**Kick-off: replacement rotor for a 12 V, 110 A car alternator**

Repair shops replace worn or burnt alternator rotors and keep the rest of the machine. We will supply the rotor, the spinning electromagnet that the brushes feed, as a spare: 100,000 a year. The shop fits its own bearings, pulley and nut.

**What it must fit**
- Stator: wound for twelve poles, bore 95.2 mm. Air gap 0.3 to 0.4 mm. The rotor goes in endwise through the bore.
- Front bearing 17 x 47 x 14, rear bearing 8 x 22 x 11. Their inner faces are 93.5 mm apart, and the stator's middle is 31 mm behind the front one.
- The pulley has a 17 mm bore and sits against the front bearing. Its M17 x 1.5 nut is tightened to 110 N·m while a 10 mm hexagon key holds the rotor from the same end.
- The front bearing's retainer needs a 70 mm circle kept free.
- Two brushes run on 23 mm tracks, 9.1 mm apart between centres. The rear track's centre is 9.35 mm ahead of the rear bearing.
- Overall length 143 ±0.5 mm.

**What it must do**
- Help the stator to give 110 A at 6,000 rpm. That takes at least 1,800 ampere-turns at 13 V and 20 °C. The regulator switches no more than 6.5 A.
- Run at 2,000 to 12,000 rpm for the car's life, and survive short bursts to 18,000 rpm without touching the stator.
- Take 10 N·m from the belt, with no slip inside the rotor at three times that.
- Move the cooling air for itself and the stator's end turns, as the alternator has no other fan. No single-tone whistle.
- Work under the bonnet, in road dust and brush dust, with its winding at up to 160 °C.
- Withstand 500 V between winding and shaft.
- Balance to G6.3 at 12,000 rpm. Mass no more than 2.6 kg.

Processes and suppliers are open.

The designer's answer:

Positions are in mm along the axis from the rotor's middle plane, positive toward the brushes.

## What the brief turns into

- **Clamp force.** 110 N·m on an M17 thread gives about 110 / (0.2 x 0.017) = 32 kN. I design for 33 kN through everything between nut and shaft.
- **Spin.** At 12,000 rpm the rim, at 47 mm radius, sees 1,257² x 0.047 = 74,000 m/s². A burst to 18,000 rpm multiplies every such load by 2.25.
- **Torque.** 30 N·m must pass from shaft to poles.

## Twelve poles from one coil

1. **Interleaved claws, not twelve wound poles.** One ring coil magnetises two steel halves, each with six claws, set 30° apart. Twelve separate coils would each need about 1,000 ampere-turns. At the same current density and copper fill, two coil sides need about 320 mm² between neighbouring poles. Even with poles only 5 mm wide, there is about 12 x 20 = 240 mm². Those coils would also have to be held at the rim.

2. **The core is split between the halves.** Each half has its own 45 mm hub, and the hubs meet at the middle. A separate core tube would put two joints in the flux path instead of one.

3. **Steel sections follow the flux.** A hub has 1,350 mm² of section. Six claw roots, 26 wide and 8.6 thick, offer about the same before their edge bevels. The disc, 11.5 thick at its seat, has 1,630 mm² where it leaves the hub, so more thickness would add mass and little flux. The claws taper to 2.25 thick at the tip, as they give off flux along their length. About 6 mm of air separates neighbours.

4. **Claw strength.** A claw weighs about 22 g and pulls with 1.5 kN at 12,000 rpm. On a 9.5 mm lever, over a section modulus of 320 mm³, that is about 45 MPa at the root, and 100 MPa in a burst. The root fillet will see more.

5. **Wire of 0.8 mm copper.** At a fixed voltage the wire's section and the mean turn set the ampere-turns. Wire of 0.7 would give about 1,540, too few. Wire of 0.9 in the same room would draw more than 8 A, too much for the regulator. With 0.8, 14 layers of 26 make 364 turns and 69 m: 2.36 ohm, 5.5 A and 2,000 ampere-turns at 20 °C.

## Keeping the winding off the steel

6. **A spool with a separate cap at each end.** The PA6-GF30 spool must be open for winding, yet the claws' undersides need covering afterwards. Flaps moulded on the spool would have to fold, and glass-filled nylon cracks at a fold. So each cap is a 0.9 mm star with six flaps already down. The flaps lie against the claws, which carry them at speed.

7. **Wedge keys on the spool.** Four at each end sit in the valleys between claws. They set the 30° during assembly and drive the winding.

8. **Leads under the fan.** Both leads run in glass sleeves through opposite valleys and along channels in the rear pole, then up through the fan's hole. Epoxy holds them against being flung out.

## Getting 33 kN and the torque through the shaft

9. **One collar takes the clamp.** Pulley, bearing, spacer and both poles are squeezed against a 26 mm collar on a shaft of quenched and tempered C45. The collar bears on 256 mm² of the rear pole: 129 MPa. Friction there alone holds about 0.15 x 33,000 x 0.0112 = 55 N·m. A 17.55 knurl in the 17.5 bores also drives the poles, before any nut is fitted. Keyways would mean broaching both poles and would upset balance.

10. **Spacer.** It is 7.5 long, and its 25.2 mm face bears on the bearing's inner ring only.

## Brush tracks that stay put when hot

11. **Copper rings moulded into phenolic.** The 9.1 mm spacing is split into an 8.1 mm ring and a 1 mm groove. The ring wall is 1.75, to allow for skimming and wear. The far ring's terminal passes beneath the near ring inside the moulding.

12. **Knurl and epoxy.** Phenolic grows more than steel, so the 0.03 press fit could vanish when hot. A fine knurl drives the unit. Behind it, a 0.05 gap of epoxy covers 490 mm²; at 2 MPa that is about 1 kN against creeping off the collar.

## Air without a whistle

13. **A sheet-steel fan on each end.** Both are 1.2 mm steel with a yield of at least 600 MPa, and 91.5 across, so the rotor passes through the stator. Blades fold out of the gaps beside them. The rear has eleven, at pitches from 28° to 43°; the front has nine shorter ones, which leave the retainer its circle. Uneven pitch spreads the noise over many tones.

## How each piece is made at 100,000 a year

- **Poles:** hot forged in S235, then turned where they fit. Cutting from bar would turn about two thirds of it into chips. Forging asks for sloping claws, round valleys and no undercut.
- **Shaft:** cold headed with its socket, quenched and tempered, then turned, knurled and threaded. The rear journal is induction hardened and both bearing seats are ground. Steps fall away from the collar, and each end has a centre.
- **Spool and caps:** injection moulded, with walls near 1 mm and draft. The spool needs two slides.
- **Coil:** wound in layers on the spool.
- **Fans:** blanked, embossed and folded from high-strength zinc-coated strip, with projections for welding.
- **Ring unit:** rings turned from tube, terminals stamped and brazed in, phenolic transfer moulded round them.
- **Spacer:** cold formed in C10C, bore reamed.
- **Bought:** sleeving, solder, epoxy.

## Order of assembly

1. Braze and mould the ring unit. Wind the spool and add its caps.
2. Weld the front fan to the front pole.
3. Press on the wound spool, then mesh the rear pole until the hubs touch.
4. Press the shaft in from the rear up to its collar, then the spacer from the front.
5. Sleeve the leads and lay them in their channels. Weld the rear fan over them.
6. Wet the ring unit's bore with epoxy and press it home.
7. Solder the leads, bed them in resin, varnish and cure.
8. Skim claws and rings true to the journals. Balance by drilling the poles' rims.

## Check against the brief

| Target | Verdict |
|---|---|
| Air gap 0.3 to 0.4 | Met: 0.35 at 94.5 over the claws |
| Twelve poles; entry through the stator | Met: six claws a half; fans 91.5 |
| Bearings, pulley, thread, key, stator position | Sizes met: 17 and 8 seats, 93.5 between bearing faces, 23.5 + 7.5 = 31 from the front one to the middle, M17 x 1.5, 10 mm socket; tightening to 110 N·m to be tested, with about 356 MPa in the shaft's end against a yield of about 430 |
| Retainer circle 70 | Met: about 71 inside the front blades |
| Brush tracks | Met: 23 across, centres 9.1 apart, the rear one 9.35 from the bearing |
| Length 143 | Met: 68.5 + 74.5 = 143 |
| 1,800 ampere-turns, 6.5 A | Ampere-turns met: 2,000. Current open: 5.5 A at 13 V and 20 °C, but at −20 °C the coil has about 1.99 ohm and draws 6.5 A, and more at charging voltage. The buyer has to say at what cold and voltage the limit holds; as the spool is full, the coil may need more turns of slightly thinner wire, with at least 1,800 ampere-turns kept |
| 110 A at 6,000 rpm | To be tested; at 160 °C the field falls to about 1,300 ampere-turns |
| 12,000 rpm for life | To be tested; fan peak estimated at 235 MPa against a yield of at least 600 |
| Burst to 18,000 rpm | To be tested: the fan peak rises to 235 x 2.25 = 529 MPa, against a yield of at least 600; claw fillets may yield locally, and repeated bursts are unproven. How far the claws bend out into the 0.35 gap, with heat and bearing play, must be worked out first |
| 10 N·m, no slip at 30 | Met with the nut tight: 55 N·m by friction |
| Cooling, whistle | To be tested |
| Dust, 160 °C | Dust to be tested. 160 °C not met by the nylon as drawn: PA6-GF30 is commonly rated to about 120 to 140 °C for long use, so spool and caps need a plastic rated for 160 °C, such as PPS |
| 500 V | To be tested |
| G6.3 | To be tested on each rotor after drilling; about 11 g·mm is allowed in all |
| 2.6 kg | Met: about 2.3 kg |

Weak spots that stronger steel answers, to be proved before release:
- **Socket under the thread.** It leaves about 104 mm² of steel. If the nut seats over it, 33 kN makes 317 MPa, past the 305 or so at which normalised C45 of this size yields, and tightening twists it as well. About half the torque passes here: 55 N·m over a torsion modulus of 590 mm³ adds 93 MPa of shear, and √(317² + 3 x 93²) makes 356 MPa in all. So the shaft is quenched and tempered, for a yield of about 430 MPa; this adds a furnace step and still needs a tightening test to 110 N·m before release.
- **Fans in a burst.** At 529 MPa S355 would yield, so both are of zinc-coated strip with a yield of 600 MPa or more. It folds less readily, so before release the folds and ribs have to be tried in it, and rotors with these fans spun to 18,000 rpm repeatedly.

Weak spots still open:
- **Rear fan welds.** They are made with the nylon already in place, 9 to 11 mm away. I estimate 60 K of warming, to be confirmed; if it is much more, the pulse must be shortened.
- **Spool grip.** Its bore is drafted, so it grips the hubs only near the middle. Hot nylon can outgrow the 0.08 grip, so balance has to be checked after running hot, and the spool bonded to the hubs if it shifts.

design.py (build123d, millimetres) builds the pieces and their assembly, and ends with product, the parts list, where each made piece names the folder of its shop programs. Its other words: bodies: what moves as one, the first standing still; joins: how the copies of a body hold; cables: drawn only; order: each copy with the way it comes from, and how far; show: about six seconds of the product at work; stands: false if it is held, hung or bolted down; mounted: what a wall, door or bench holds; set: formed after fitting; spins: how it spins; part_of: the larger machine; in_place: wound, tied or threaded where it sits; yearly: how many are made in a year; spec: the ratings, loads, sizes and flows of such a product.

FILE: design.py
"""Claw-pole rotor of a 12 V, 110 A car alternator. Every piece is built about Z, the axis of rotation."""
from functools import cache
from math import cos, degrees, radians, sin, sqrt, tan

from build123d import *


# Poles: z = 0 where the hubs meet, +z toward the slip rings
pole_d, claws, claw_phase = 94.5, 6, 132
pole_r, claw_pitch = pole_d / 2, 360 / claws
back_z, bevel_z, bevel_r = 26, 17.5, 45.3
tip_z, tip_chamfer, tip_under_r = -14.5, 0.6, 45
disc_z, root_under_r, root_fillet = 14.5, 38.5, 1.5
hub_r, hub_fillet, pad_r, pad_h = 22.5, 1.2, 28, 0.7  # the turned seat of the bobbin
bore_d, bore_chamfer = 17.5, 0.6
boss_d, boss_z, recess_d, recess_z, recess_slope = 42, 27, 36, 23.5, 1
edge_bevel = 35
flanks = [  # z, half width of the claw, where its edge bevel starts, lean of the flank, bottom of the valley
    (-16, 2.8, 46.2, 20, 10), (-12.5, 5.2, 46, 20, 10), (disc_z, 13, 44.4, 4, 30),
    (bevel_z + 1, 13.7, 44.2, 2, 31.5), (24, 13.2, 44.2, 2, 30.8), (29, 11.4, 44, 2, 29)]
channel_w, channel_z, channel_r = 3.6, 22, (15.5, 36)  # takes a lead under the fan
balance_d, drill_point = 8, 118  # balancing holes: (r, angle, z) of the drill's point
rear_holes = [(42, 56, 22.5), (41.7, 232, 21)]  # the second evens out the first and the rear fan
front_holes = [(43, 172, 21)]  # it evens out the front fan

# Shaft
length, rear_end = 143, 74.5
front_end = rear_end - length
journal_d, journal_z = 8, 62.5  # for a B8-74 alternator bearing, 8 x 22 x 11
k5 = 0.005  # both bearing seats are ground so much over size
neck_d, neck_w, neck_ramp, neck_fillet = 7.4, 1.2, 0.6, 0.8
nose_l, nose_d, shoulder_chamfer = 2, 6.6, 0.7
centre_d, centre_angle, pilot_d, pilot_l = 4.6, 60, 2, 6
centre_l = centre_d / 2 / tan(radians(centre_angle / 2))
press = 0.05  # the seat of poles and spacer is also knurled
ring_bore_d, ring_press, ring_knurl_z = 12.5, 0.03, 45  # a fine straight knurl drives the slip ring unit, even when heat has opened its bore
bond_d, bond_ramp = 12.4, 0.5  # behind the knurl the seat leaves room for epoxy, which keeps the unit against the collar
collar_d, collar_z, collar_fillet = 26, 29.5, 0.5  # takes the pulley nut's 33 kN
seat_d, seat_z, seat_ramp = 17, -30.5, 1  # for a 6303 bearing, 17 x 47 x 14
pulley_z = -54.5  # the seat runs on 9.5 past the bearing, and centres the pulley
thread_d, thread_pitch, thread_chamfer, thread_ramp = 16.95, 1.5, 1.2, 0.5  # M17 x 1.5 - 6g, which runs out without a groove
socket_af, socket_l, socket_mouth_d = 10, 9, 12.4  # for the 10 mm hexagon key that holds against the pulley nut; its mouth is the centre
spacer_d, spacer_l, spacer_chamfer = 26, 7.5, 0.4  # its face, 25.2 across, bears on the 6303's inner ring only

# Winding: 364 turns of class 200 wire, 0.8 copper and 0.9 overall; cold, 2.36 ohm and 2,000 ampere-turns at 13 V
wire_d, wire_pitch, turns = 0.9, 0.91, 26
coil_in_r, layers = 23.7, 14
coil_r, coil_w = coil_in_r + layers * wire_pitch, (turns + 1.5) * wire_pitch

# Bobbin: one spool that the wire fills from flange to flange; it grips both hubs, and is pinched between the discs
grip, grip_l, pinch, bore_draft, bobbin_fillet = 0.08, 2.5, 0.04, 0.2, 0.4
flange_r, flange_draft = 36.6, 0.2
key_r, key_t, key_h, key_root, key_tip = 34.5, 1, 3.2, 11.8, 10  # wedges in four valleys of each pole: they drive the spool and mesh the claws
peg_d, peg_r, peg_h = 3, 34.8, 4.2
start_slot_w, start_slot_y = 1.2, 2.8  # brings the start of the wire out behind the winding
cap_t, cap_corner, scallop_r, scallop_d = 0.9, 2, 35.8, 12.2
cap_ribs, cap_rib_w, cap_rib_r = 4 * claws, 0.8, (30, 36.4)  # three behind each flap back the star on the forged disc, and crush where that stands proud
flap_l, flap_root, flap_tip = 14, 30, 16
flap_play = 0.2  # each flap presses on its claw from the tip, and leaves the forging so much play at the root
barrel_r, window_z, flange_z = hub_r - grip / 2, coil_w / 2, disc_z + pinch - cap_t
flap_z = window_z - flap_l

# Slip ring unit
ring_d, ring_w, ring_gap, ring_z = 23, 8.1, 1, 40
ring_in_d, ring_skim, foot_r = 19.5, 0.09, 11  # rings and lugs keep stock until the rotor is skimmed
far_ring_z = ring_z + ring_w + ring_gap
rim_z, rim_h, rim_r = far_ring_z + ring_w, 2.8, 10.5
lugs, lug_w, lug_phase = 8, 4.4, -9
cup_r, cup_wall, cup_z, cup_floor_z, cup_top_z = 18.5, 2.2, 31.5, 34.5, 37.5
guard_w, guard_angle = 3, 15
pin_d, pin_r = 1.6, 13.2  # where a pin of the mould holds each terminal
groove_r, body_top_z, mouth_d, mouth_z = 10.1, 61, 14, 58
strip_w, strip_t, strip_bend, ear_z, ear_r, ear_h = 3, 0.6, 0.6, 33, 22.5, 2.4
buried_r, lap = 7.9, 5
strip_r = sqrt(ring_in_d**2 - strip_w**2) / 2 - strip_t / 2

# Leads, each in a valley of the rear pole; their ways as (r, angle, z)
lead_angle = claw_phase + 1.5 * claw_pitch
sleeve_d, sleeve_bore = 2.6, 1.5
sleeve_way = [(33.8, 0, 19), (33.6, 0, 21.6), (32.2, 0, 23.5), (29, 0, 24), (25, 0, 24), (21, 0, 24), (18.8, 0, 25.1), (18.3, 1, 27.3), (19.8, 6, 29.3),
              (22.6, 16, 29.9), (23.2, 28, 30.2), (22.2, 38, 31.3), (20.5, 38, 33.2)]
bead_l, bead_d, bead_r, bead_z = 7.6, 4.6, 21.6, 33.7
resin_r, resin_w, resin_h, resin_span, pool_r, pool_d, pool_angle = 23.2, 7.5, 2.8, (-6, 39), 25.6, 9.5, 13
heap_r, plug_r = (2.8, 2), (17.5, 30)

# Fans
fan_d, fan_t, fan_bend, fan_hole_d = 91.5, 1.2, 1.2, 42.2
notch_r, notch_w, notch_angle = 24, 5, 145  # of the rear fan
blade_l, blade_h, blade_lean, blade_r, blade_corner, blade_tip = 17.5, 8.5, 26, 40, 5, 1.5
front_blade_l = 12  # leaves a room of 70 for the front bearing's retainer
relief_slot, relief_past, gap_w, wide_gap_w, gap_corner, wing_tip = 2.6, 0.6, 11.5, 17.5, 7, 1
rib_r, rib_sink, rib_turn, rib_top, rib_run = 2.2, 0.3, 3.3, 3.6, 5
sweep_tail, hook_tail = (-4, 2), (-2.2, 2.4)
two, one = ((7, None), (12.5, None)), ((8.5, sweep_tail),)  # ribs: place along the blade, and where a tail ends
mixed, hooked = ((5.5, None), (11.5, sweep_tail)), ((5.5, None), (11.5, hook_tail))
rear_blades = {23: two, 60: one, 90: two, 118: two, 148: two, 177: mixed, 205: two, 247: one, 279: hooked, 311: mixed, 354: one}
front_blades = dict.fromkeys((3, 41, 79, 107, 158, 211, 239, 268, 321), ((6, None),))
front_windows = (((50, 140), (31.5, 129), (34, 115.5), (50, 117.5)),  # (r, angle): two gaps of the front fan are cut deeper
                 ((54, 219), (41.5, 199), (41.5, 190), (33, 187), (34, 166), (55, 168.5)),
                 ((50, 358), (34, 353), (34, 329), (50, 331.5)))  # a third evens them out
weld_r, weld_d, weld_land, weld_pit = 28.5, 6.5, 0.15, 2.4
projection_d, projection_h = 4, 0.9  # as stamped; welding presses it flat
rear_welds = (25, 91.5, 205, 271.5)
front_welds = (42, 102, 162, 222, 282, 342)  # one behind each claw

on_base = (Align.CENTER, Align.CENTER, Align.MIN)


def polar(r, angle, z=0):
    return Vector(r * cos(radians(angle)), r * sin(radians(angle)), z)


def turned(*profile):
    """A body of revolution from (r, z) corners; a third number rounds that corner."""
    with BuildPart() as body:
        with BuildSketch(Plane.XZ) as section:
            Polygon(*[p[:2] for p in profile], align=None)
            for r, z, radius in (p for p in profile if len(p) == 3):
                fillet(section.vertices().sort_by_distance((r, z, 0))[0], radius)
        revolve(axis=Axis.Z)
    return body.part


def lead_channel():
    with BuildPart() as channel:
        with BuildSketch(Plane.XY.offset(channel_z)), Locations((channel_r[0], 0)):
            RectangleRounded(channel_r[1] - channel_r[0], channel_w, 1.5, align=(Align.MIN, Align.CENTER))
        extrude(amount=boss_z + 2 - channel_z, taper=-9)
        fillet(channel.edges().group_by(Axis.Z)[0], 1)
    return channel.part


def pole_gaps():
    """What the forging dies leave open: the valleys between the claws, and two channels for the leads."""
    half = claw_pitch / 2
    with BuildPart() as valley:
        for z, w, edge, lean, bottom in flanks:
            side = [(Vector(edge, w) + polar(reach, edge_bevel - 90)).rotate(Axis.Z, -half) for reach in (0, 9)]
            opening = radians(half - lean)
            apex = side[0].X + side[0].Y / tan(opening)
            with BuildSketch(Plane.XY.offset(z)) as section:
                Polygon((apex, 0), *side, (pole_d, 0), *[(p.X, -p.Y) for p in side[::-1]], align=None)
                fillet(section.vertices().sort_by(Axis.X)[0], (bottom - apex) / (1 / sin(opening) - 1))
        loft(ruled=True)
        Cylinder(hub_r + 3.5, pole_d, mode=Mode.SUBTRACT)  # spares the hub
    return [Rot(Z=half + k * claw_pitch) * valley.part for k in range(claws)] + [Rot(Z=lead_angle - claw_phase + a) * lead_channel() for a in (0, 180)]


# Outside the bobbin's seat, the disc and the undersides of the claws stay as forged
under_claws = [(pad_r + pad_h, disc_z + pad_h), (root_under_r, disc_z + pad_h, root_fillet), (tip_under_r, tip_z)]


@cache
def pole_half():
    bore_r = bore_d / 2
    with BuildPart() as pole:
        add(turned((bore_r, bore_chamfer), (bore_r + bore_chamfer, 0), (hub_r, 0), (hub_r, disc_z, hub_fillet), (pad_r, disc_z), *under_claws,
                   (pole_r - tip_chamfer, tip_z), (pole_r, tip_z + tip_chamfer), (pole_r, bevel_z), (bevel_r, back_z), (boss_d / 2, back_z), (boss_d / 2, boss_z),
                   (recess_d / 2, boss_z), (recess_d / 2 - recess_slope, recess_z), (bore_r + bore_chamfer, recess_z), (bore_r, recess_z - bore_chamfer)))
        add(pole_gaps(), mode=Mode.SUBTRACT)
    return pole.part


def balanced(holes):
    """The finished rotor is spun, and drilled where it is heavy; the holes here are those of a rotor with every size as drawn."""
    r = balance_d / 2
    with BuildPart() as pole:
        add(pole_half())
        with Locations(*[Plane(polar(*tip), z_dir=polar(1, tip[1])) for tip in holes]):
            add(turned((0, 0), (r, r / tan(radians(drill_point / 2))), (r, balance_d), (0, balance_d)), mode=Mode.SUBTRACT)
    return pole.part


def make_front_pole():
    return balanced(front_holes)


def make_rear_pole():
    return balanced(rear_holes)


def make_shaft():
    """From the front: pulley thread, seat of pulley and bearing, knurled pole seat, collar, knurled and bonded slip ring seat, rear journal."""
    knurl_r, ring_r, seat_r, journal_r = (bore_d + press) / 2, (ring_bore_d + ring_press) / 2, (seat_d + k5) / 2, (journal_d + k5) / 2
    thread_r, pilot_r, bond_r = thread_d / 2, pilot_d / 2, bond_d / 2
    centre_hole = turned((0, 0), (centre_d / 2, 0), (pilot_r, centre_l * (1 - pilot_d / centre_d)),
                         (pilot_r, pilot_l - pilot_r / tan(radians(drill_point / 2))), (0, pilot_l))
    with BuildPart() as shaft:
        add(turned((0, front_end + centre_l * socket_mouth_d / centre_d), (socket_mouth_d / 2, front_end), (thread_r - thread_chamfer, front_end),
                   (thread_r, front_end + thread_chamfer), (thread_r, pulley_z - thread_ramp), (seat_r, pulley_z), (seat_r, seat_z),
                   (knurl_r, seat_z + seat_ramp), (knurl_r, recess_z, collar_fillet), (collar_d / 2, recess_z), (collar_d / 2, collar_z),
                   (ring_r, collar_z, collar_fillet), (ring_r, ring_knurl_z), (bond_r, ring_knurl_z + bond_ramp),
                   (bond_r, journal_z - shoulder_chamfer), (bond_r - shoulder_chamfer, journal_z),
                   (neck_d / 2, journal_z, neck_fillet), (neck_d / 2, journal_z + neck_w), (journal_r, journal_z + neck_w + neck_ramp),
                   (journal_r, rear_end - nose_l), (nose_d / 2, rear_end), (0, rear_end)))
        with BuildSketch(Plane.XY.offset(front_end)):
            RegularPolygon(socket_af / 2, 6, major_radius=False)
        extrude(amount=socket_l, mode=Mode.SUBTRACT)
        with Locations(Pos(Z=rear_end) * Rot(X=180)):
            add(centre_hole, mode=Mode.SUBTRACT)
    return shaft.part


def make_spacer():
    with BuildPart() as spacer:
        Cylinder(spacer_d / 2, spacer_l, align=on_base)
        Hole(bore_d / 2)
        chamfer(spacer.edges().filter_by(GeomType.CIRCLE), spacer_chamfer)
    return spacer.part


def make_bobbin():
    """Two like ends, half a claw pitch apart. The rear one also has a peg for each lead, and a slot for the start of the wire."""
    with BuildPart() as key:
        with BuildSketch(Plane.YZ.offset(key_r)):
            Polygon((-key_root / 2, flange_z), (key_root / 2, flange_z), (key_tip / 2, flange_z + key_h), (-key_tip / 2, flange_z + key_h), align=None)
        extrude(amount=key_t)
    with BuildPart() as end:
        add(turned((barrel_r, 0), (barrel_r, grip_l), (barrel_r + bore_draft, flange_z, bobbin_fillet), (flange_r, flange_z),
                   (flange_r, window_z + flange_draft), (coil_in_r, window_z, bobbin_fillet), (coil_in_r, 0)))
        add([Rot(Z=k * claw_pitch) * key.part for k in (-2, -1, 1, 2)])
    with BuildPart() as bobbin:
        add([end.part, Rot(Z=claw_pitch / 2) * Rot(X=180) * end.part])
        with Locations((0, 0, flange_z)), PolarLocations(peg_r, 2):
            Cone(peg_d / 2, peg_d / 2 - 0.1, peg_h, align=on_base)
        with Locations((-coil_in_r - bobbin_fillet, start_slot_y, flange_z)):
            Box(flange_r, start_slot_w, 4, align=(Align.MAX, Align.CENTER, Align.CENTER), mode=Mode.SUBTRACT)
    return bobbin.part


def under_claw_r(z):
    return root_under_r + (tip_under_r - root_under_r) * (disc_z + pad_h - z) / (disc_z + pad_h - tip_z)


def cap_form(wall=0):
    """The hollow of a pole, from the bobbin's seat along the undersides of the claws, less a wall."""
    top = disc_z + pinch - wall
    return turned((0, top), (under_claw_r(top) - flap_play - wall, top, cap_corner - wall), (under_claw_r(flap_z) + pinch - wall, flap_z), (0, flap_z))


def make_bobbin_cap():
    """A flap lies against each claw, which carries it at speed; the scallops between them take the bobbin's keys and pegs."""
    with BuildPart() as flap:
        with BuildSketch(Plane.YZ):
            Polygon((-flap_root / 2, flange_z), (-flap_tip / 2, flap_z), (flap_tip / 2, flap_z), (flap_root / 2, flange_z), align=None)
        extrude(amount=pole_r)
    with BuildPart() as cap:
        with Locations((0, 0, flange_z)):
            Cylinder(pole_r, 2 * cap_t, align=on_base)
        with PolarLocations(0, claws, claw_pitch / 2):
            add(flap.part)
        add(cap_form() - cap_form(cap_t), mode=Mode.INTERSECT)
        with Locations((0, 0, flange_z + cap_t)), PolarLocations(cap_rib_r[0], cap_ribs):
            Box(cap_rib_r[1] - cap_rib_r[0], cap_rib_w, pad_h, align=(Align.MIN, Align.CENTER, Align.MIN))
        Hole(hub_r + hub_fillet)
        with PolarLocations(scallop_r, claws):
            Hole(scallop_d / 2)
    return cap.part


def make_field_coil():
    """The outer layer is drawn turn by turn, the inner layers as one ring"""
    outer_r = coil_r - wire_pitch / 2
    with BuildPart() as coil:
        with BuildSketch(Plane.XZ):
            with Locations((coil_in_r, 0)):
                RectangleRounded(outer_r - coil_in_r, coil_w, bobbin_fillet, align=(Align.MIN, Align.CENTER))
            with Locations((outer_r, 0)), GridLocations(0, wire_pitch, 1, turns + 1):
                Circle(wire_d / 2)
        revolve(axis=Axis.Z)
    return coil.part


def make_slip_ring(stock=0):
    with BuildPart() as ring:
        Cylinder(ring_d / 2 + stock, ring_w, align=on_base)
        Hole(ring_in_d / 2)
    return ring.part


# The middle line of each terminal, (r, z) from its ear to the ring that it is brazed into; the long one passes clear under the near ring
ear = [(ear_r, ear_z + ear_h), (ear_r, ear_z)]
short_line = [*ear, (strip_r, ear_z), (strip_r, ring_z + lap)]
long_line = [*ear, (buried_r, ear_z), (buried_r, far_ring_z), (strip_r, far_ring_z + strip_r - buried_r), (strip_r, rim_z - 1)]


def terminal(line):
    with BuildPart() as strip:
        with BuildLine(Plane.XZ) as middle:
            FilletPolyline(*line, radius=strip_bend + strip_t / 2)
        with BuildSketch(Plane(middle.line @ 0, x_dir=(1, 0, 0), z_dir=middle.line % 0)):
            Rectangle(strip_t, strip_w)
        sweep(path=middle.line)
    return strip.part


def make_short_terminal():
    return terminal(short_line)


def make_long_terminal():
    return terminal(long_line)


def brazed(line, start):
    """A terminal with the braze that fills the gap to its ring, which begins at start."""
    with BuildPart() as strip:
        add(terminal(line))
        with BuildSketch(Plane.XZ):
            Polygon((line[2][0], start), *[p for p in line if p[1] > start], (groove_r, line[-1][1]), (groove_r, start), align=None)
        extrude(amount=strip_w / 2, both=True)
    return strip.part


def brazed_terminals():
    return [brazed(short_line, ring_z), Rot(Z=180) * brazed(long_line, far_ring_z)]


def make_ring_body(stock=0):
    """From the shaft's collar up: hub, dust cup, the seats of both rings, and the lugged rim that holds them."""
    bore_r, ring_r, ring_in_r, cup_in_r = ring_bore_d / 2, ring_d / 2, ring_in_d / 2, cup_r - cup_wall
    with BuildPart() as body:
        add(turned((bore_r, collar_z + bore_chamfer), (bore_r + bore_chamfer, collar_z), (foot_r, collar_z),
                   (foot_r + 0.1, cup_z), (cup_r - 0.05, cup_z), (cup_r, ear_z),
                   (cup_r - 0.1, cup_top_z), (cup_in_r + 0.1, cup_top_z), (cup_in_r, cup_floor_z), (ring_r + 0.5, cup_floor_z),
                   (ring_r + 0.3, ring_z), (ring_in_r, ring_z), (ring_in_r, ring_z + ring_w), (groove_r, ring_z + ring_w),
                   (groove_r, far_ring_z), (ring_in_r, far_ring_z), (ring_in_r, rim_z), (rim_r + 0.1, rim_z), (rim_r, rim_z + rim_h),
                   (rim_r - 1, rim_z + rim_h), (rim_r - 1.2, body_top_z, 0.7), (mouth_d / 2, body_top_z), (mouth_d / 2 - 0.1, mouth_z), (bore_r, mouth_z)))
        with BuildSketch(Plane.XY.offset(rim_z)):
            with PolarLocations(ring_r - 1, lugs, lug_phase):
                Rectangle(4, lug_w)
            Circle(ring_r + stock, mode=Mode.INTERSECT)
        extrude(amount=rim_h, taper=3)
        with Locations(*[Pos(Z=ear_z) * Rot(Z=a) for a in (-guard_angle, guard_angle)]), PolarLocations(cup_r, 2):
            Box(guard_w, guard_w, guard_w - 0.5, align=on_base)
        with Locations((0, 0, ear_z)), PolarLocations(pin_r, 2):
            Cylinder(pin_d / 2, cup_top_z - ear_z, align=on_base, mode=Mode.SUBTRACT)
        add(brazed_terminals(), mode=Mode.SUBTRACT)
    return body.part


sleeve_path = Spline(*[polar(*p) for p in sleeve_way])


def along_sleeve(d, bore=0):
    with BuildPart() as tube:
        with BuildSketch(Plane(sleeve_path @ 0, z_dir=sleeve_path % 0)):
            Circle(d / 2)
            if bore:
                Circle(bore / 2, mode=Mode.SUBTRACT)
        sweep(path=sleeve_path)
    return tube.part


def make_lead_sleeve():
    return along_sleeve(sleeve_d, sleeve_bore)


def make_solder_bead():
    with BuildPart() as bead:
        with BuildSketch(Plane((bead_r, 0, bead_z))):
            Ellipse(bead_d / 2, bead_l / 2)
            split(bisect_by=Plane.YZ)
        revolve(axis=Axis((bead_r, 0, bead_z), (0, 1, 0)))
        add(make_short_terminal(), mode=Mode.SUBTRACT)
        with Locations((ear_r + strip_t / 2, 0, ear_z + strip_t / 2)):  # it is run on from above, and straddles the ear
            Box(bead_d, strip_w, bead_d, align=(Align.MAX, Align.CENTER, Align.MAX), mode=Mode.SUBTRACT)
    return bead.part


def make_resin_bed():
    """It holds the lead against being flung out, fills the channel to keep it off the fan's edge, and is heaped up under the ear and its bead."""
    with BuildPart() as resin:
        with BuildSketch(Plane.XY.offset(back_z + fan_t)) as pool:
            with BuildLine(mode=Mode.PRIVATE) as arc:
                CenterArc((0, 0), resin_r, resin_span[0], resin_span[1] - resin_span[0])
            SlotArc(arc.wire(), resin_w)
            with Locations(polar(pool_r, pool_angle)):
                Circle(pool_d / 2)
            fillet(pool.vertices().sort_by_distance(polar(pool_r + pool_d, pool_angle))[:2], 3)
        extrude(amount=resin_h)
        fillet(resin.edges().group_by(Axis.Z)[-1], resin_h - 0.3)
        with Locations((bead_r, 0, back_z + fan_t + 1)):
            Cone(*heap_r, ear_z - strip_t / 2 - back_z - fan_t - 1, align=on_base)
        add(lead_channel() & turned((plug_r[0], channel_z), (plug_r[1], channel_z), (plug_r[1], back_z), (fan_hole_d / 2, back_z),
                                    (fan_hole_d / 2, back_z + fan_t + 0.5), (plug_r[0], back_z + fan_t + 0.5)))
        add([along_sleeve(sleeve_d + 0.02), make_solder_bead()], mode=Mode.SUBTRACT)
    return resin.part


# A blade's own frame: y runs inward along its chord, x toward the gap that it is folded out of
chord = Pos(fan_d / 2, 0) * Rot(Z=90 - blade_lean)
curve_centre = Pos(-sqrt(blade_r**2 - blade_l**2 / 4), blade_l / 2)
blade_back_r = blade_r + fan_t / 2
fold_r = blade_back_r - fan_t - fan_bend

def blade_outline(span):
    """The blade's shape from the side, drawn out across it."""
    with BuildPart() as outline:
        with BuildSketch(Plane.YZ) as side:
            Polygon((-2, -1), (span, -1), (span, blade_h), (0, blade_h), align=None)
            for y, radius in ((span, blade_corner), (0, blade_tip)):
                fillet(side.vertices().sort_by_distance((y, blade_h, 0))[0], radius)
        extrude(amount=6, both=True)
    return outline.part


def inside_fold():
    """All that lies on the hollow side of the fold, from the middle of the sheet."""
    return Rot(Z=180) * turned((0, fan_t / 2), (blade_r, fan_t / 2, fan_bend + fan_t / 2), (blade_r, 2 * blade_h), (0, 2 * blade_h))

@cache
def rib(radius, tail):
    """A round bead that runs along the base, through the fold and a little way up the blade."""
    r, z = blade_back_r + rib_sink, -rib_sink
    with BuildPart() as bead:
        with BuildLine() as path:
            run = FilletPolyline((r, 0, rib_top), (r, 0, z), (r - rib_run, 0, z), radius=rib_turn)
            if tail:
                TangentArc(run @ 1, run @ 1 + Vector(tail), tangent=(-1, 0, 0))
        with BuildSketch(Plane(path.line @ 0, z_dir=path.line % 0)):
            Circle(radius)
        sweep(path=path.line)
        with Locations(*[Plane(path.line @ k, z_dir=(path.line % k) * (2 * k - 1)) for k in (0, 1)]):
            Sphere(radius, arc_size1=0, align=on_base)
    return bead.part


def fan_base(blades, span, cut):
    """The flat star that lies on the pole, up to where the folds begin."""
    angles, gaps = sorted(blades), []
    slot_y = span + relief_slot / 2
    slot_x = curve_centre.position.X + sqrt(fold_r**2 - (span - blade_l / 2)**2) - relief_past
    for a, b in zip(angles, angles[1:] + [angles[0] + 360]):
        w = wide_gap_w if b - a > 50 else gap_w
        with BuildSketch() as gap:
            Polygon((-6, -10), (w, -10), (w, span + relief_slot), (0, span + relief_slot), (0, slot_y), (-6, slot_y), align=None)
            fillet(gap.vertices().group_by(Axis.X)[-1].sort_by(Axis.Y)[-1], gap_corner)
            with Locations(curve_centre):
                Circle(fold_r, mode=Mode.SUBTRACT)
            with Locations((slot_x, slot_y)):
                SlotOverall(5, relief_slot, align=(Align.MIN, Align.CENTER))
        gaps.append(Rot(Z=a) * chord * gap.sketch)
    with BuildSketch() as base:
        Circle(fan_d / 2)
        add(gaps + cut, mode=Mode.SUBTRACT)
        rim = [v for v in base.vertices() if Vector(v).length > fan_d / 2 - 0.01 and abs(v.Y) > 0.01]
        fillet([v for v in rim if all((Vector(v) - polar(fan_d / 2, a)).length > 3 for a in angles)], wing_tip)
        Circle(fan_hole_d / 2, mode=Mode.SUBTRACT)
    return base.sketch


def fan(blades, span, cut):
    face_r = blade_back_r - fan_t
    wall = turned((fold_r - 0.1, 0), (blade_back_r, 0, fan_bend + fan_t), (blade_back_r, blade_h), (face_r, blade_h), (face_r, fan_t, fan_bend), (fold_r - 0.1, fan_t))
    with BuildPart() as blade:
        add(blade_outline(span))
        add(curve_centre * Rot(Z=180) * wall, mode=Mode.INTERSECT)
        add(chord.inverse() * Solid.make_cylinder(fan_d / 2, blade_h), mode=Mode.INTERSECT)
    ribs = [(Rot(Z=a) * chord * curve_centre * Rot(Z=degrees((at - blade_l / 2) / blade_r)), tail) for a in blades for at, tail in blades[a]]
    with BuildPart() as sheet:
        extrude(fan_base(blades, span, cut), fan_t)
        add([Rot(Z=a) * chord * blade.part for a in blades])
        add([place * (rib(rib_r, tail) & inside_fold()) for place, tail in ribs])
        add([place * rib(rib_r - fan_t, tail) for place, tail in ribs], mode=Mode.SUBTRACT)
    return sheet.part


def welded(stamping, welds):
    """Where each projection stood, the electrode leaves a land and a dimple."""
    with BuildPart() as sheet:
        add(stamping)
        with Locations(*[polar(weld_r, a, fan_t) for a in welds]):
            Cylinder(weld_d / 2, 2 * weld_land, mode=Mode.SUBTRACT)
            Cone(weld_pit / 4, weld_pit / 2, 0.8, mode=Mode.SUBTRACT)
    return sheet.part


def window(corners):
    with BuildSketch() as opening:
        Polygon(*[polar(*p) for p in corners], align=None)
        fillet(opening.vertices(), 2)
    return opening.sketch


rear_fan = rear_blades, blade_l, [Rot(Z=notch_angle) * Pos(X=notch_r - notch_w) * SlotOverall(2 * notch_w, notch_w)]
front_fan = front_blades, front_blade_l, [window(corners) for corners in front_windows]


def make_rear_fan():
    return welded(fan(*rear_fan), rear_welds)


def make_front_fan():
    """Of the other hand, as it faces the other way."""
    return mirror(welded(fan(*front_fan), front_welds), Plane.XZ)


axis = Location(Plane((0, 0, pole_r), x_dir=(1, 0, 0), z_dir=(0, -1, 0)))
front = Rot(X=180)
sides = [axis * Rot(Z=lead_angle + a) for a in (0, 180)]


def lead(side, coil_end):
    """One end of the winding: out of the spool, round its peg, through its sleeve, and back to the ear of its terminal."""
    round_peg = [Vector(peg_r, 0, disc_z + 0.8 + 0.3 * k) + polar((peg_d + wire_d) / 2, -60 + 90 * k) for k in range(7)]
    to_ear = [(19.8, 32, 34.2), (20.9, 22, 34), (bead_r, 9, bead_z), (bead_r, 0, bead_z)]
    way = [*map(Vector, coil_end), *round_peg, *[sleeve_path @ (k / 14) for k in range(15)], *[polar(*p) for p in to_ear]]
    way = [(side * Pos(p)).position for p in way]
    ahead = [(b - a).normalized() for a, b in zip([way[0], *way[:-1]], [*way[1:], way[-1]])]
    return {"d": wire_d, "finish": "copper", "through": [["rotor", p, d] for p, d in zip(way, ahead)]}


in_slot = flange_z - wire_d / 2
wire_finish = [(coil_r - 0.5, 0, window_z - 0.7), (flange_r + 0.4, -0.6, window_z - 0.3), (flange_r + 0.6, -1.3, disc_z - 0.3)]
wire_start = [(x, -start_slot_y, z) for x, z in ((coil_in_r + 0.5, window_z - 0.5), (coil_in_r + 1.8, in_slot), (peg_r - 4, in_slot), (peg_r - 1, disc_z))]

if __name__ == "__main__":
    cap, ring, sleeve, bead, resin = make_bobbin_cap(), make_slip_ring(), make_lead_sleeve(), make_solder_bead(), make_resin_bed()
    assembly = Compound(children=[
        axis * make_shaft(),  # Shaft-1
        axis * Rot(Z=claw_phase) * make_rear_pole(),  # Rear pole-1
        axis * Rot(Z=claw_phase + claw_pitch / 2) * front * make_front_pole(),  # Front pole-1
        sides[0] * make_bobbin(),  # Bobbin-1
        *[sides[0] * end * cap for end in (Location(), Rot(Z=claw_pitch / 2) * front)],  # Bobbin cap
        sides[1] * make_field_coil(),  # Field coil-1
        axis * Pos(Z=back_z) * make_rear_fan(),  # Rear fan-1
        axis * front * Pos(Z=back_z) * make_front_fan(),  # Front fan-1
        axis * front * Pos(Z=recess_z) * make_spacer(),  # Spacer-1
        sides[0] * make_ring_body(),  # Ring body-1
        *[axis * Pos(Z=z) * ring for z in (ring_z, far_ring_z)],  # Slip ring
        sides[0] * make_short_terminal(),  # Short terminal-1
        sides[1] * make_long_terminal(),  # Long terminal-1
        *[side * sleeve for side in sides],  # Lead sleeve
        *[side * bead for side in sides],  # Solder bead
        *[side * resin for side in sides],  # Resin bed
    ])

rear, fore = [0, -1, 0], [0, 1, 0]
ring_inserts = ["Slip ring-1", "Slip ring-2", "Short terminal-1", "Long terminal-1"]
pressed_on = ["Rear pole-1", "Front pole-1", "Spacer-1", "Ring body-1"]
product = {
    "name": "Alternator rotor",
    "yearly": 100000,
    "part_of": "car alternator",
    "stands": False,
    "mounted": ["Shaft-1"],  # it is not bolted down, but turns in the alternator's two bearings
    "pieces": {
        "Shaft": {"folder": "shaft", "material": "steel C45+QT", "finish": "steel"},
        "Rear pole": {"folder": "rear_pole", "material": "mild steel S235", "finish": "steel"},
        "Front pole": {"folder": "front_pole", "material": "mild steel S235", "finish": "steel"},
        "Bobbin": {"folder": "bobbin", "material": "PA6-GF30", "finish": "#c4b2a4 plastic"},
        "Bobbin cap": {"folder": "bobbin_cap", "material": "PA6-GF30", "finish": "#c4b2a4 plastic"},
        "Field coil": {"folder": "field_coil", "material": "copper", "finish": "#a52d30 paint"},  # the red is the wire's own enamel
        "Rear fan": {"folder": "rear_fan", "material": "high-strength steel, yield 600 MPa", "finish": "zinc steel", "set": True},
        "Front fan": {"folder": "front_fan", "material": "high-strength steel, yield 600 MPa", "finish": "zinc steel", "set": True},
        "Spacer": {"folder": "spacer", "material": "cold-heading steel C10C", "finish": "steel"},
        "Ring body": {"folder": "ring_body", "material": "bakelite", "finish": "#2e2e2d plastic"},
        "Slip ring": {"folder": "slip_ring", "material": "copper", "finish": "copper"},
        "Short terminal": {"folder": "short_terminal", "material": "copper", "finish": "copper"},
        "Long terminal": {"folder": "long_terminal", "material": "copper", "finish": "copper"},
        "Lead sleeve": {"bought": "varnished glass braid sleeving, class H, 1.5 bore x 0.55 wall", "material": "glass fabric", "finish": "#35322f rubber"},
        "Solder bead": {"bought": "tin solder Sn96.5Ag3.5", "material": "solder", "finish": "chrome", "grams": 0.5},
        "Resin bed": {"bought": "epoxy resin, class H", "material": "epoxy", "finish": "#4a4237 plastic", "grams": 0.9},
    },
    "bodies": {"rotor": ["Shaft-1"]},
    "spins": {"axis": rear, "at": [0, 0, pole_r]},  # the belt drives it as one, to 12,000 rpm, by a pulley that is the alternator's
    "joins": [
        *[[copy, "Shaft-1", "press"] for copy in pressed_on],
        ["Ring body-1", "Shaft-1", "glue"],  # class H epoxy, cured with the varnish
        ["Rear fan-1", "Rear pole-1", "weld"], ["Front fan-1", "Front pole-1", "weld"],  # projection welds, made through the zinc
        ["Bobbin-1", "Rear pole-1", "press"], ["Bobbin-1", "Front pole-1", "press"],
        ["Field coil-1", "Bobbin-1", "linked"],  # wound on under tension
        ["Short terminal-1", "Slip ring-1", "solder"], ["Long terminal-1", "Slip ring-2", "solder"],  # silver braze, which bears the heat of moulding
        *[["Ring body-1", copy, "overmould"] for copy in ring_inserts],
        ["Solder bead-1", "Short terminal-1", "solder"], ["Solder bead-2", "Long terminal-1", "solder"],
        *[[f"Resin bed-{k}", copy, "glue"] for k in (1, 2) for copy in ("Rear fan-1", "Rear pole-1", f"Lead sleeve-{k}", f"Solder bead-{k}")],
    ],
    "cables": [lead(sides[0], wire_finish), lead(sides[1], wire_start)],
    "order": [
        {"group": "slip ring unit", "steps": [
            {"put": ["Slip ring-1"]}, {"put": ["Short terminal-1", "Long terminal-1"], "from": fore, "travel": 30},
            {"put": ["Slip ring-2"], "from": rear, "travel": 15},
            {"put": ["Ring body-1"], "from": fore, "travel": 35}]},  # not pushed in, but moulded round them
        {"group": "wound bobbin", "steps": [
            {"put": ["Bobbin-1"]}, {"put": ["Field coil-1"], "in_place": "wound"},
            {"put": ["Bobbin cap-1"], "from": rear, "travel": 25}, {"put": ["Bobbin cap-2"], "from": fore, "travel": 25}]},
        {"put": ["Front pole-1"]},
        {"put": ["Front fan-1"], "from": fore, "travel": 20},
        {"put": ["@wound bobbin"], "from": rear, "travel": 40},
        {"put": ["Rear pole-1"], "from": rear, "travel": 45},
        {"put": ["Shaft-1"], "from": rear, "travel": 110},
        {"put": ["Spacer-1"], "from": fore, "travel": 50},
        {"put": ["Lead sleeve-1", "Lead sleeve-2"], "in_place": "threaded"},  # on to the leads, which are then laid in the open channels
        {"put": ["Rear fan-1"], "from": rear, "travel": 55},  # welded over the laid leads, which stand up through its hole; the short pulse warms the bobbin's seat by only about 60 K
        {"put": ["@slip ring unit"], "from": rear, "travel": 50},  # its bore wetted with epoxy, over the knurl and up to the collar
        {"put": ["Solder bead-1", "Solder bead-2"], "from": rear, "travel": 10},  # run on molten
        {"put": ["Resin bed-1", "Resin bed-2"], "in_place": "poured"},  # then the rotor is varnished, skimmed and balanced: the last steps of coil, poles and ring body
    ],
    "show": [{"move": {"spin": 720}, "seconds": 6, "steady": True}],
    "spec": {"volts": 12, "watts": 72, "hot": {"Field coil-1": 160}, "size": [length, pole_d, pole_d], "grams": 2300, "mates": [["Shaft-1", "M17x1.5"]],
             "loads": [{"on": "Spacer-1", "newtons": 33000, "way": rear, "at": [0, recess_z + spacer_l, pole_r]},  # the pulley nut, at 110 N m
                       *[{"on": f"{end} pole-1", "newtons": 660, "way": [1, 0, 0], "at": [0, y, pole_d - 2]}  # 30 N m, three times the stator's drag
                         for end, y in (("Rear", -disc_z), ("Front", disc_z))]]},
}
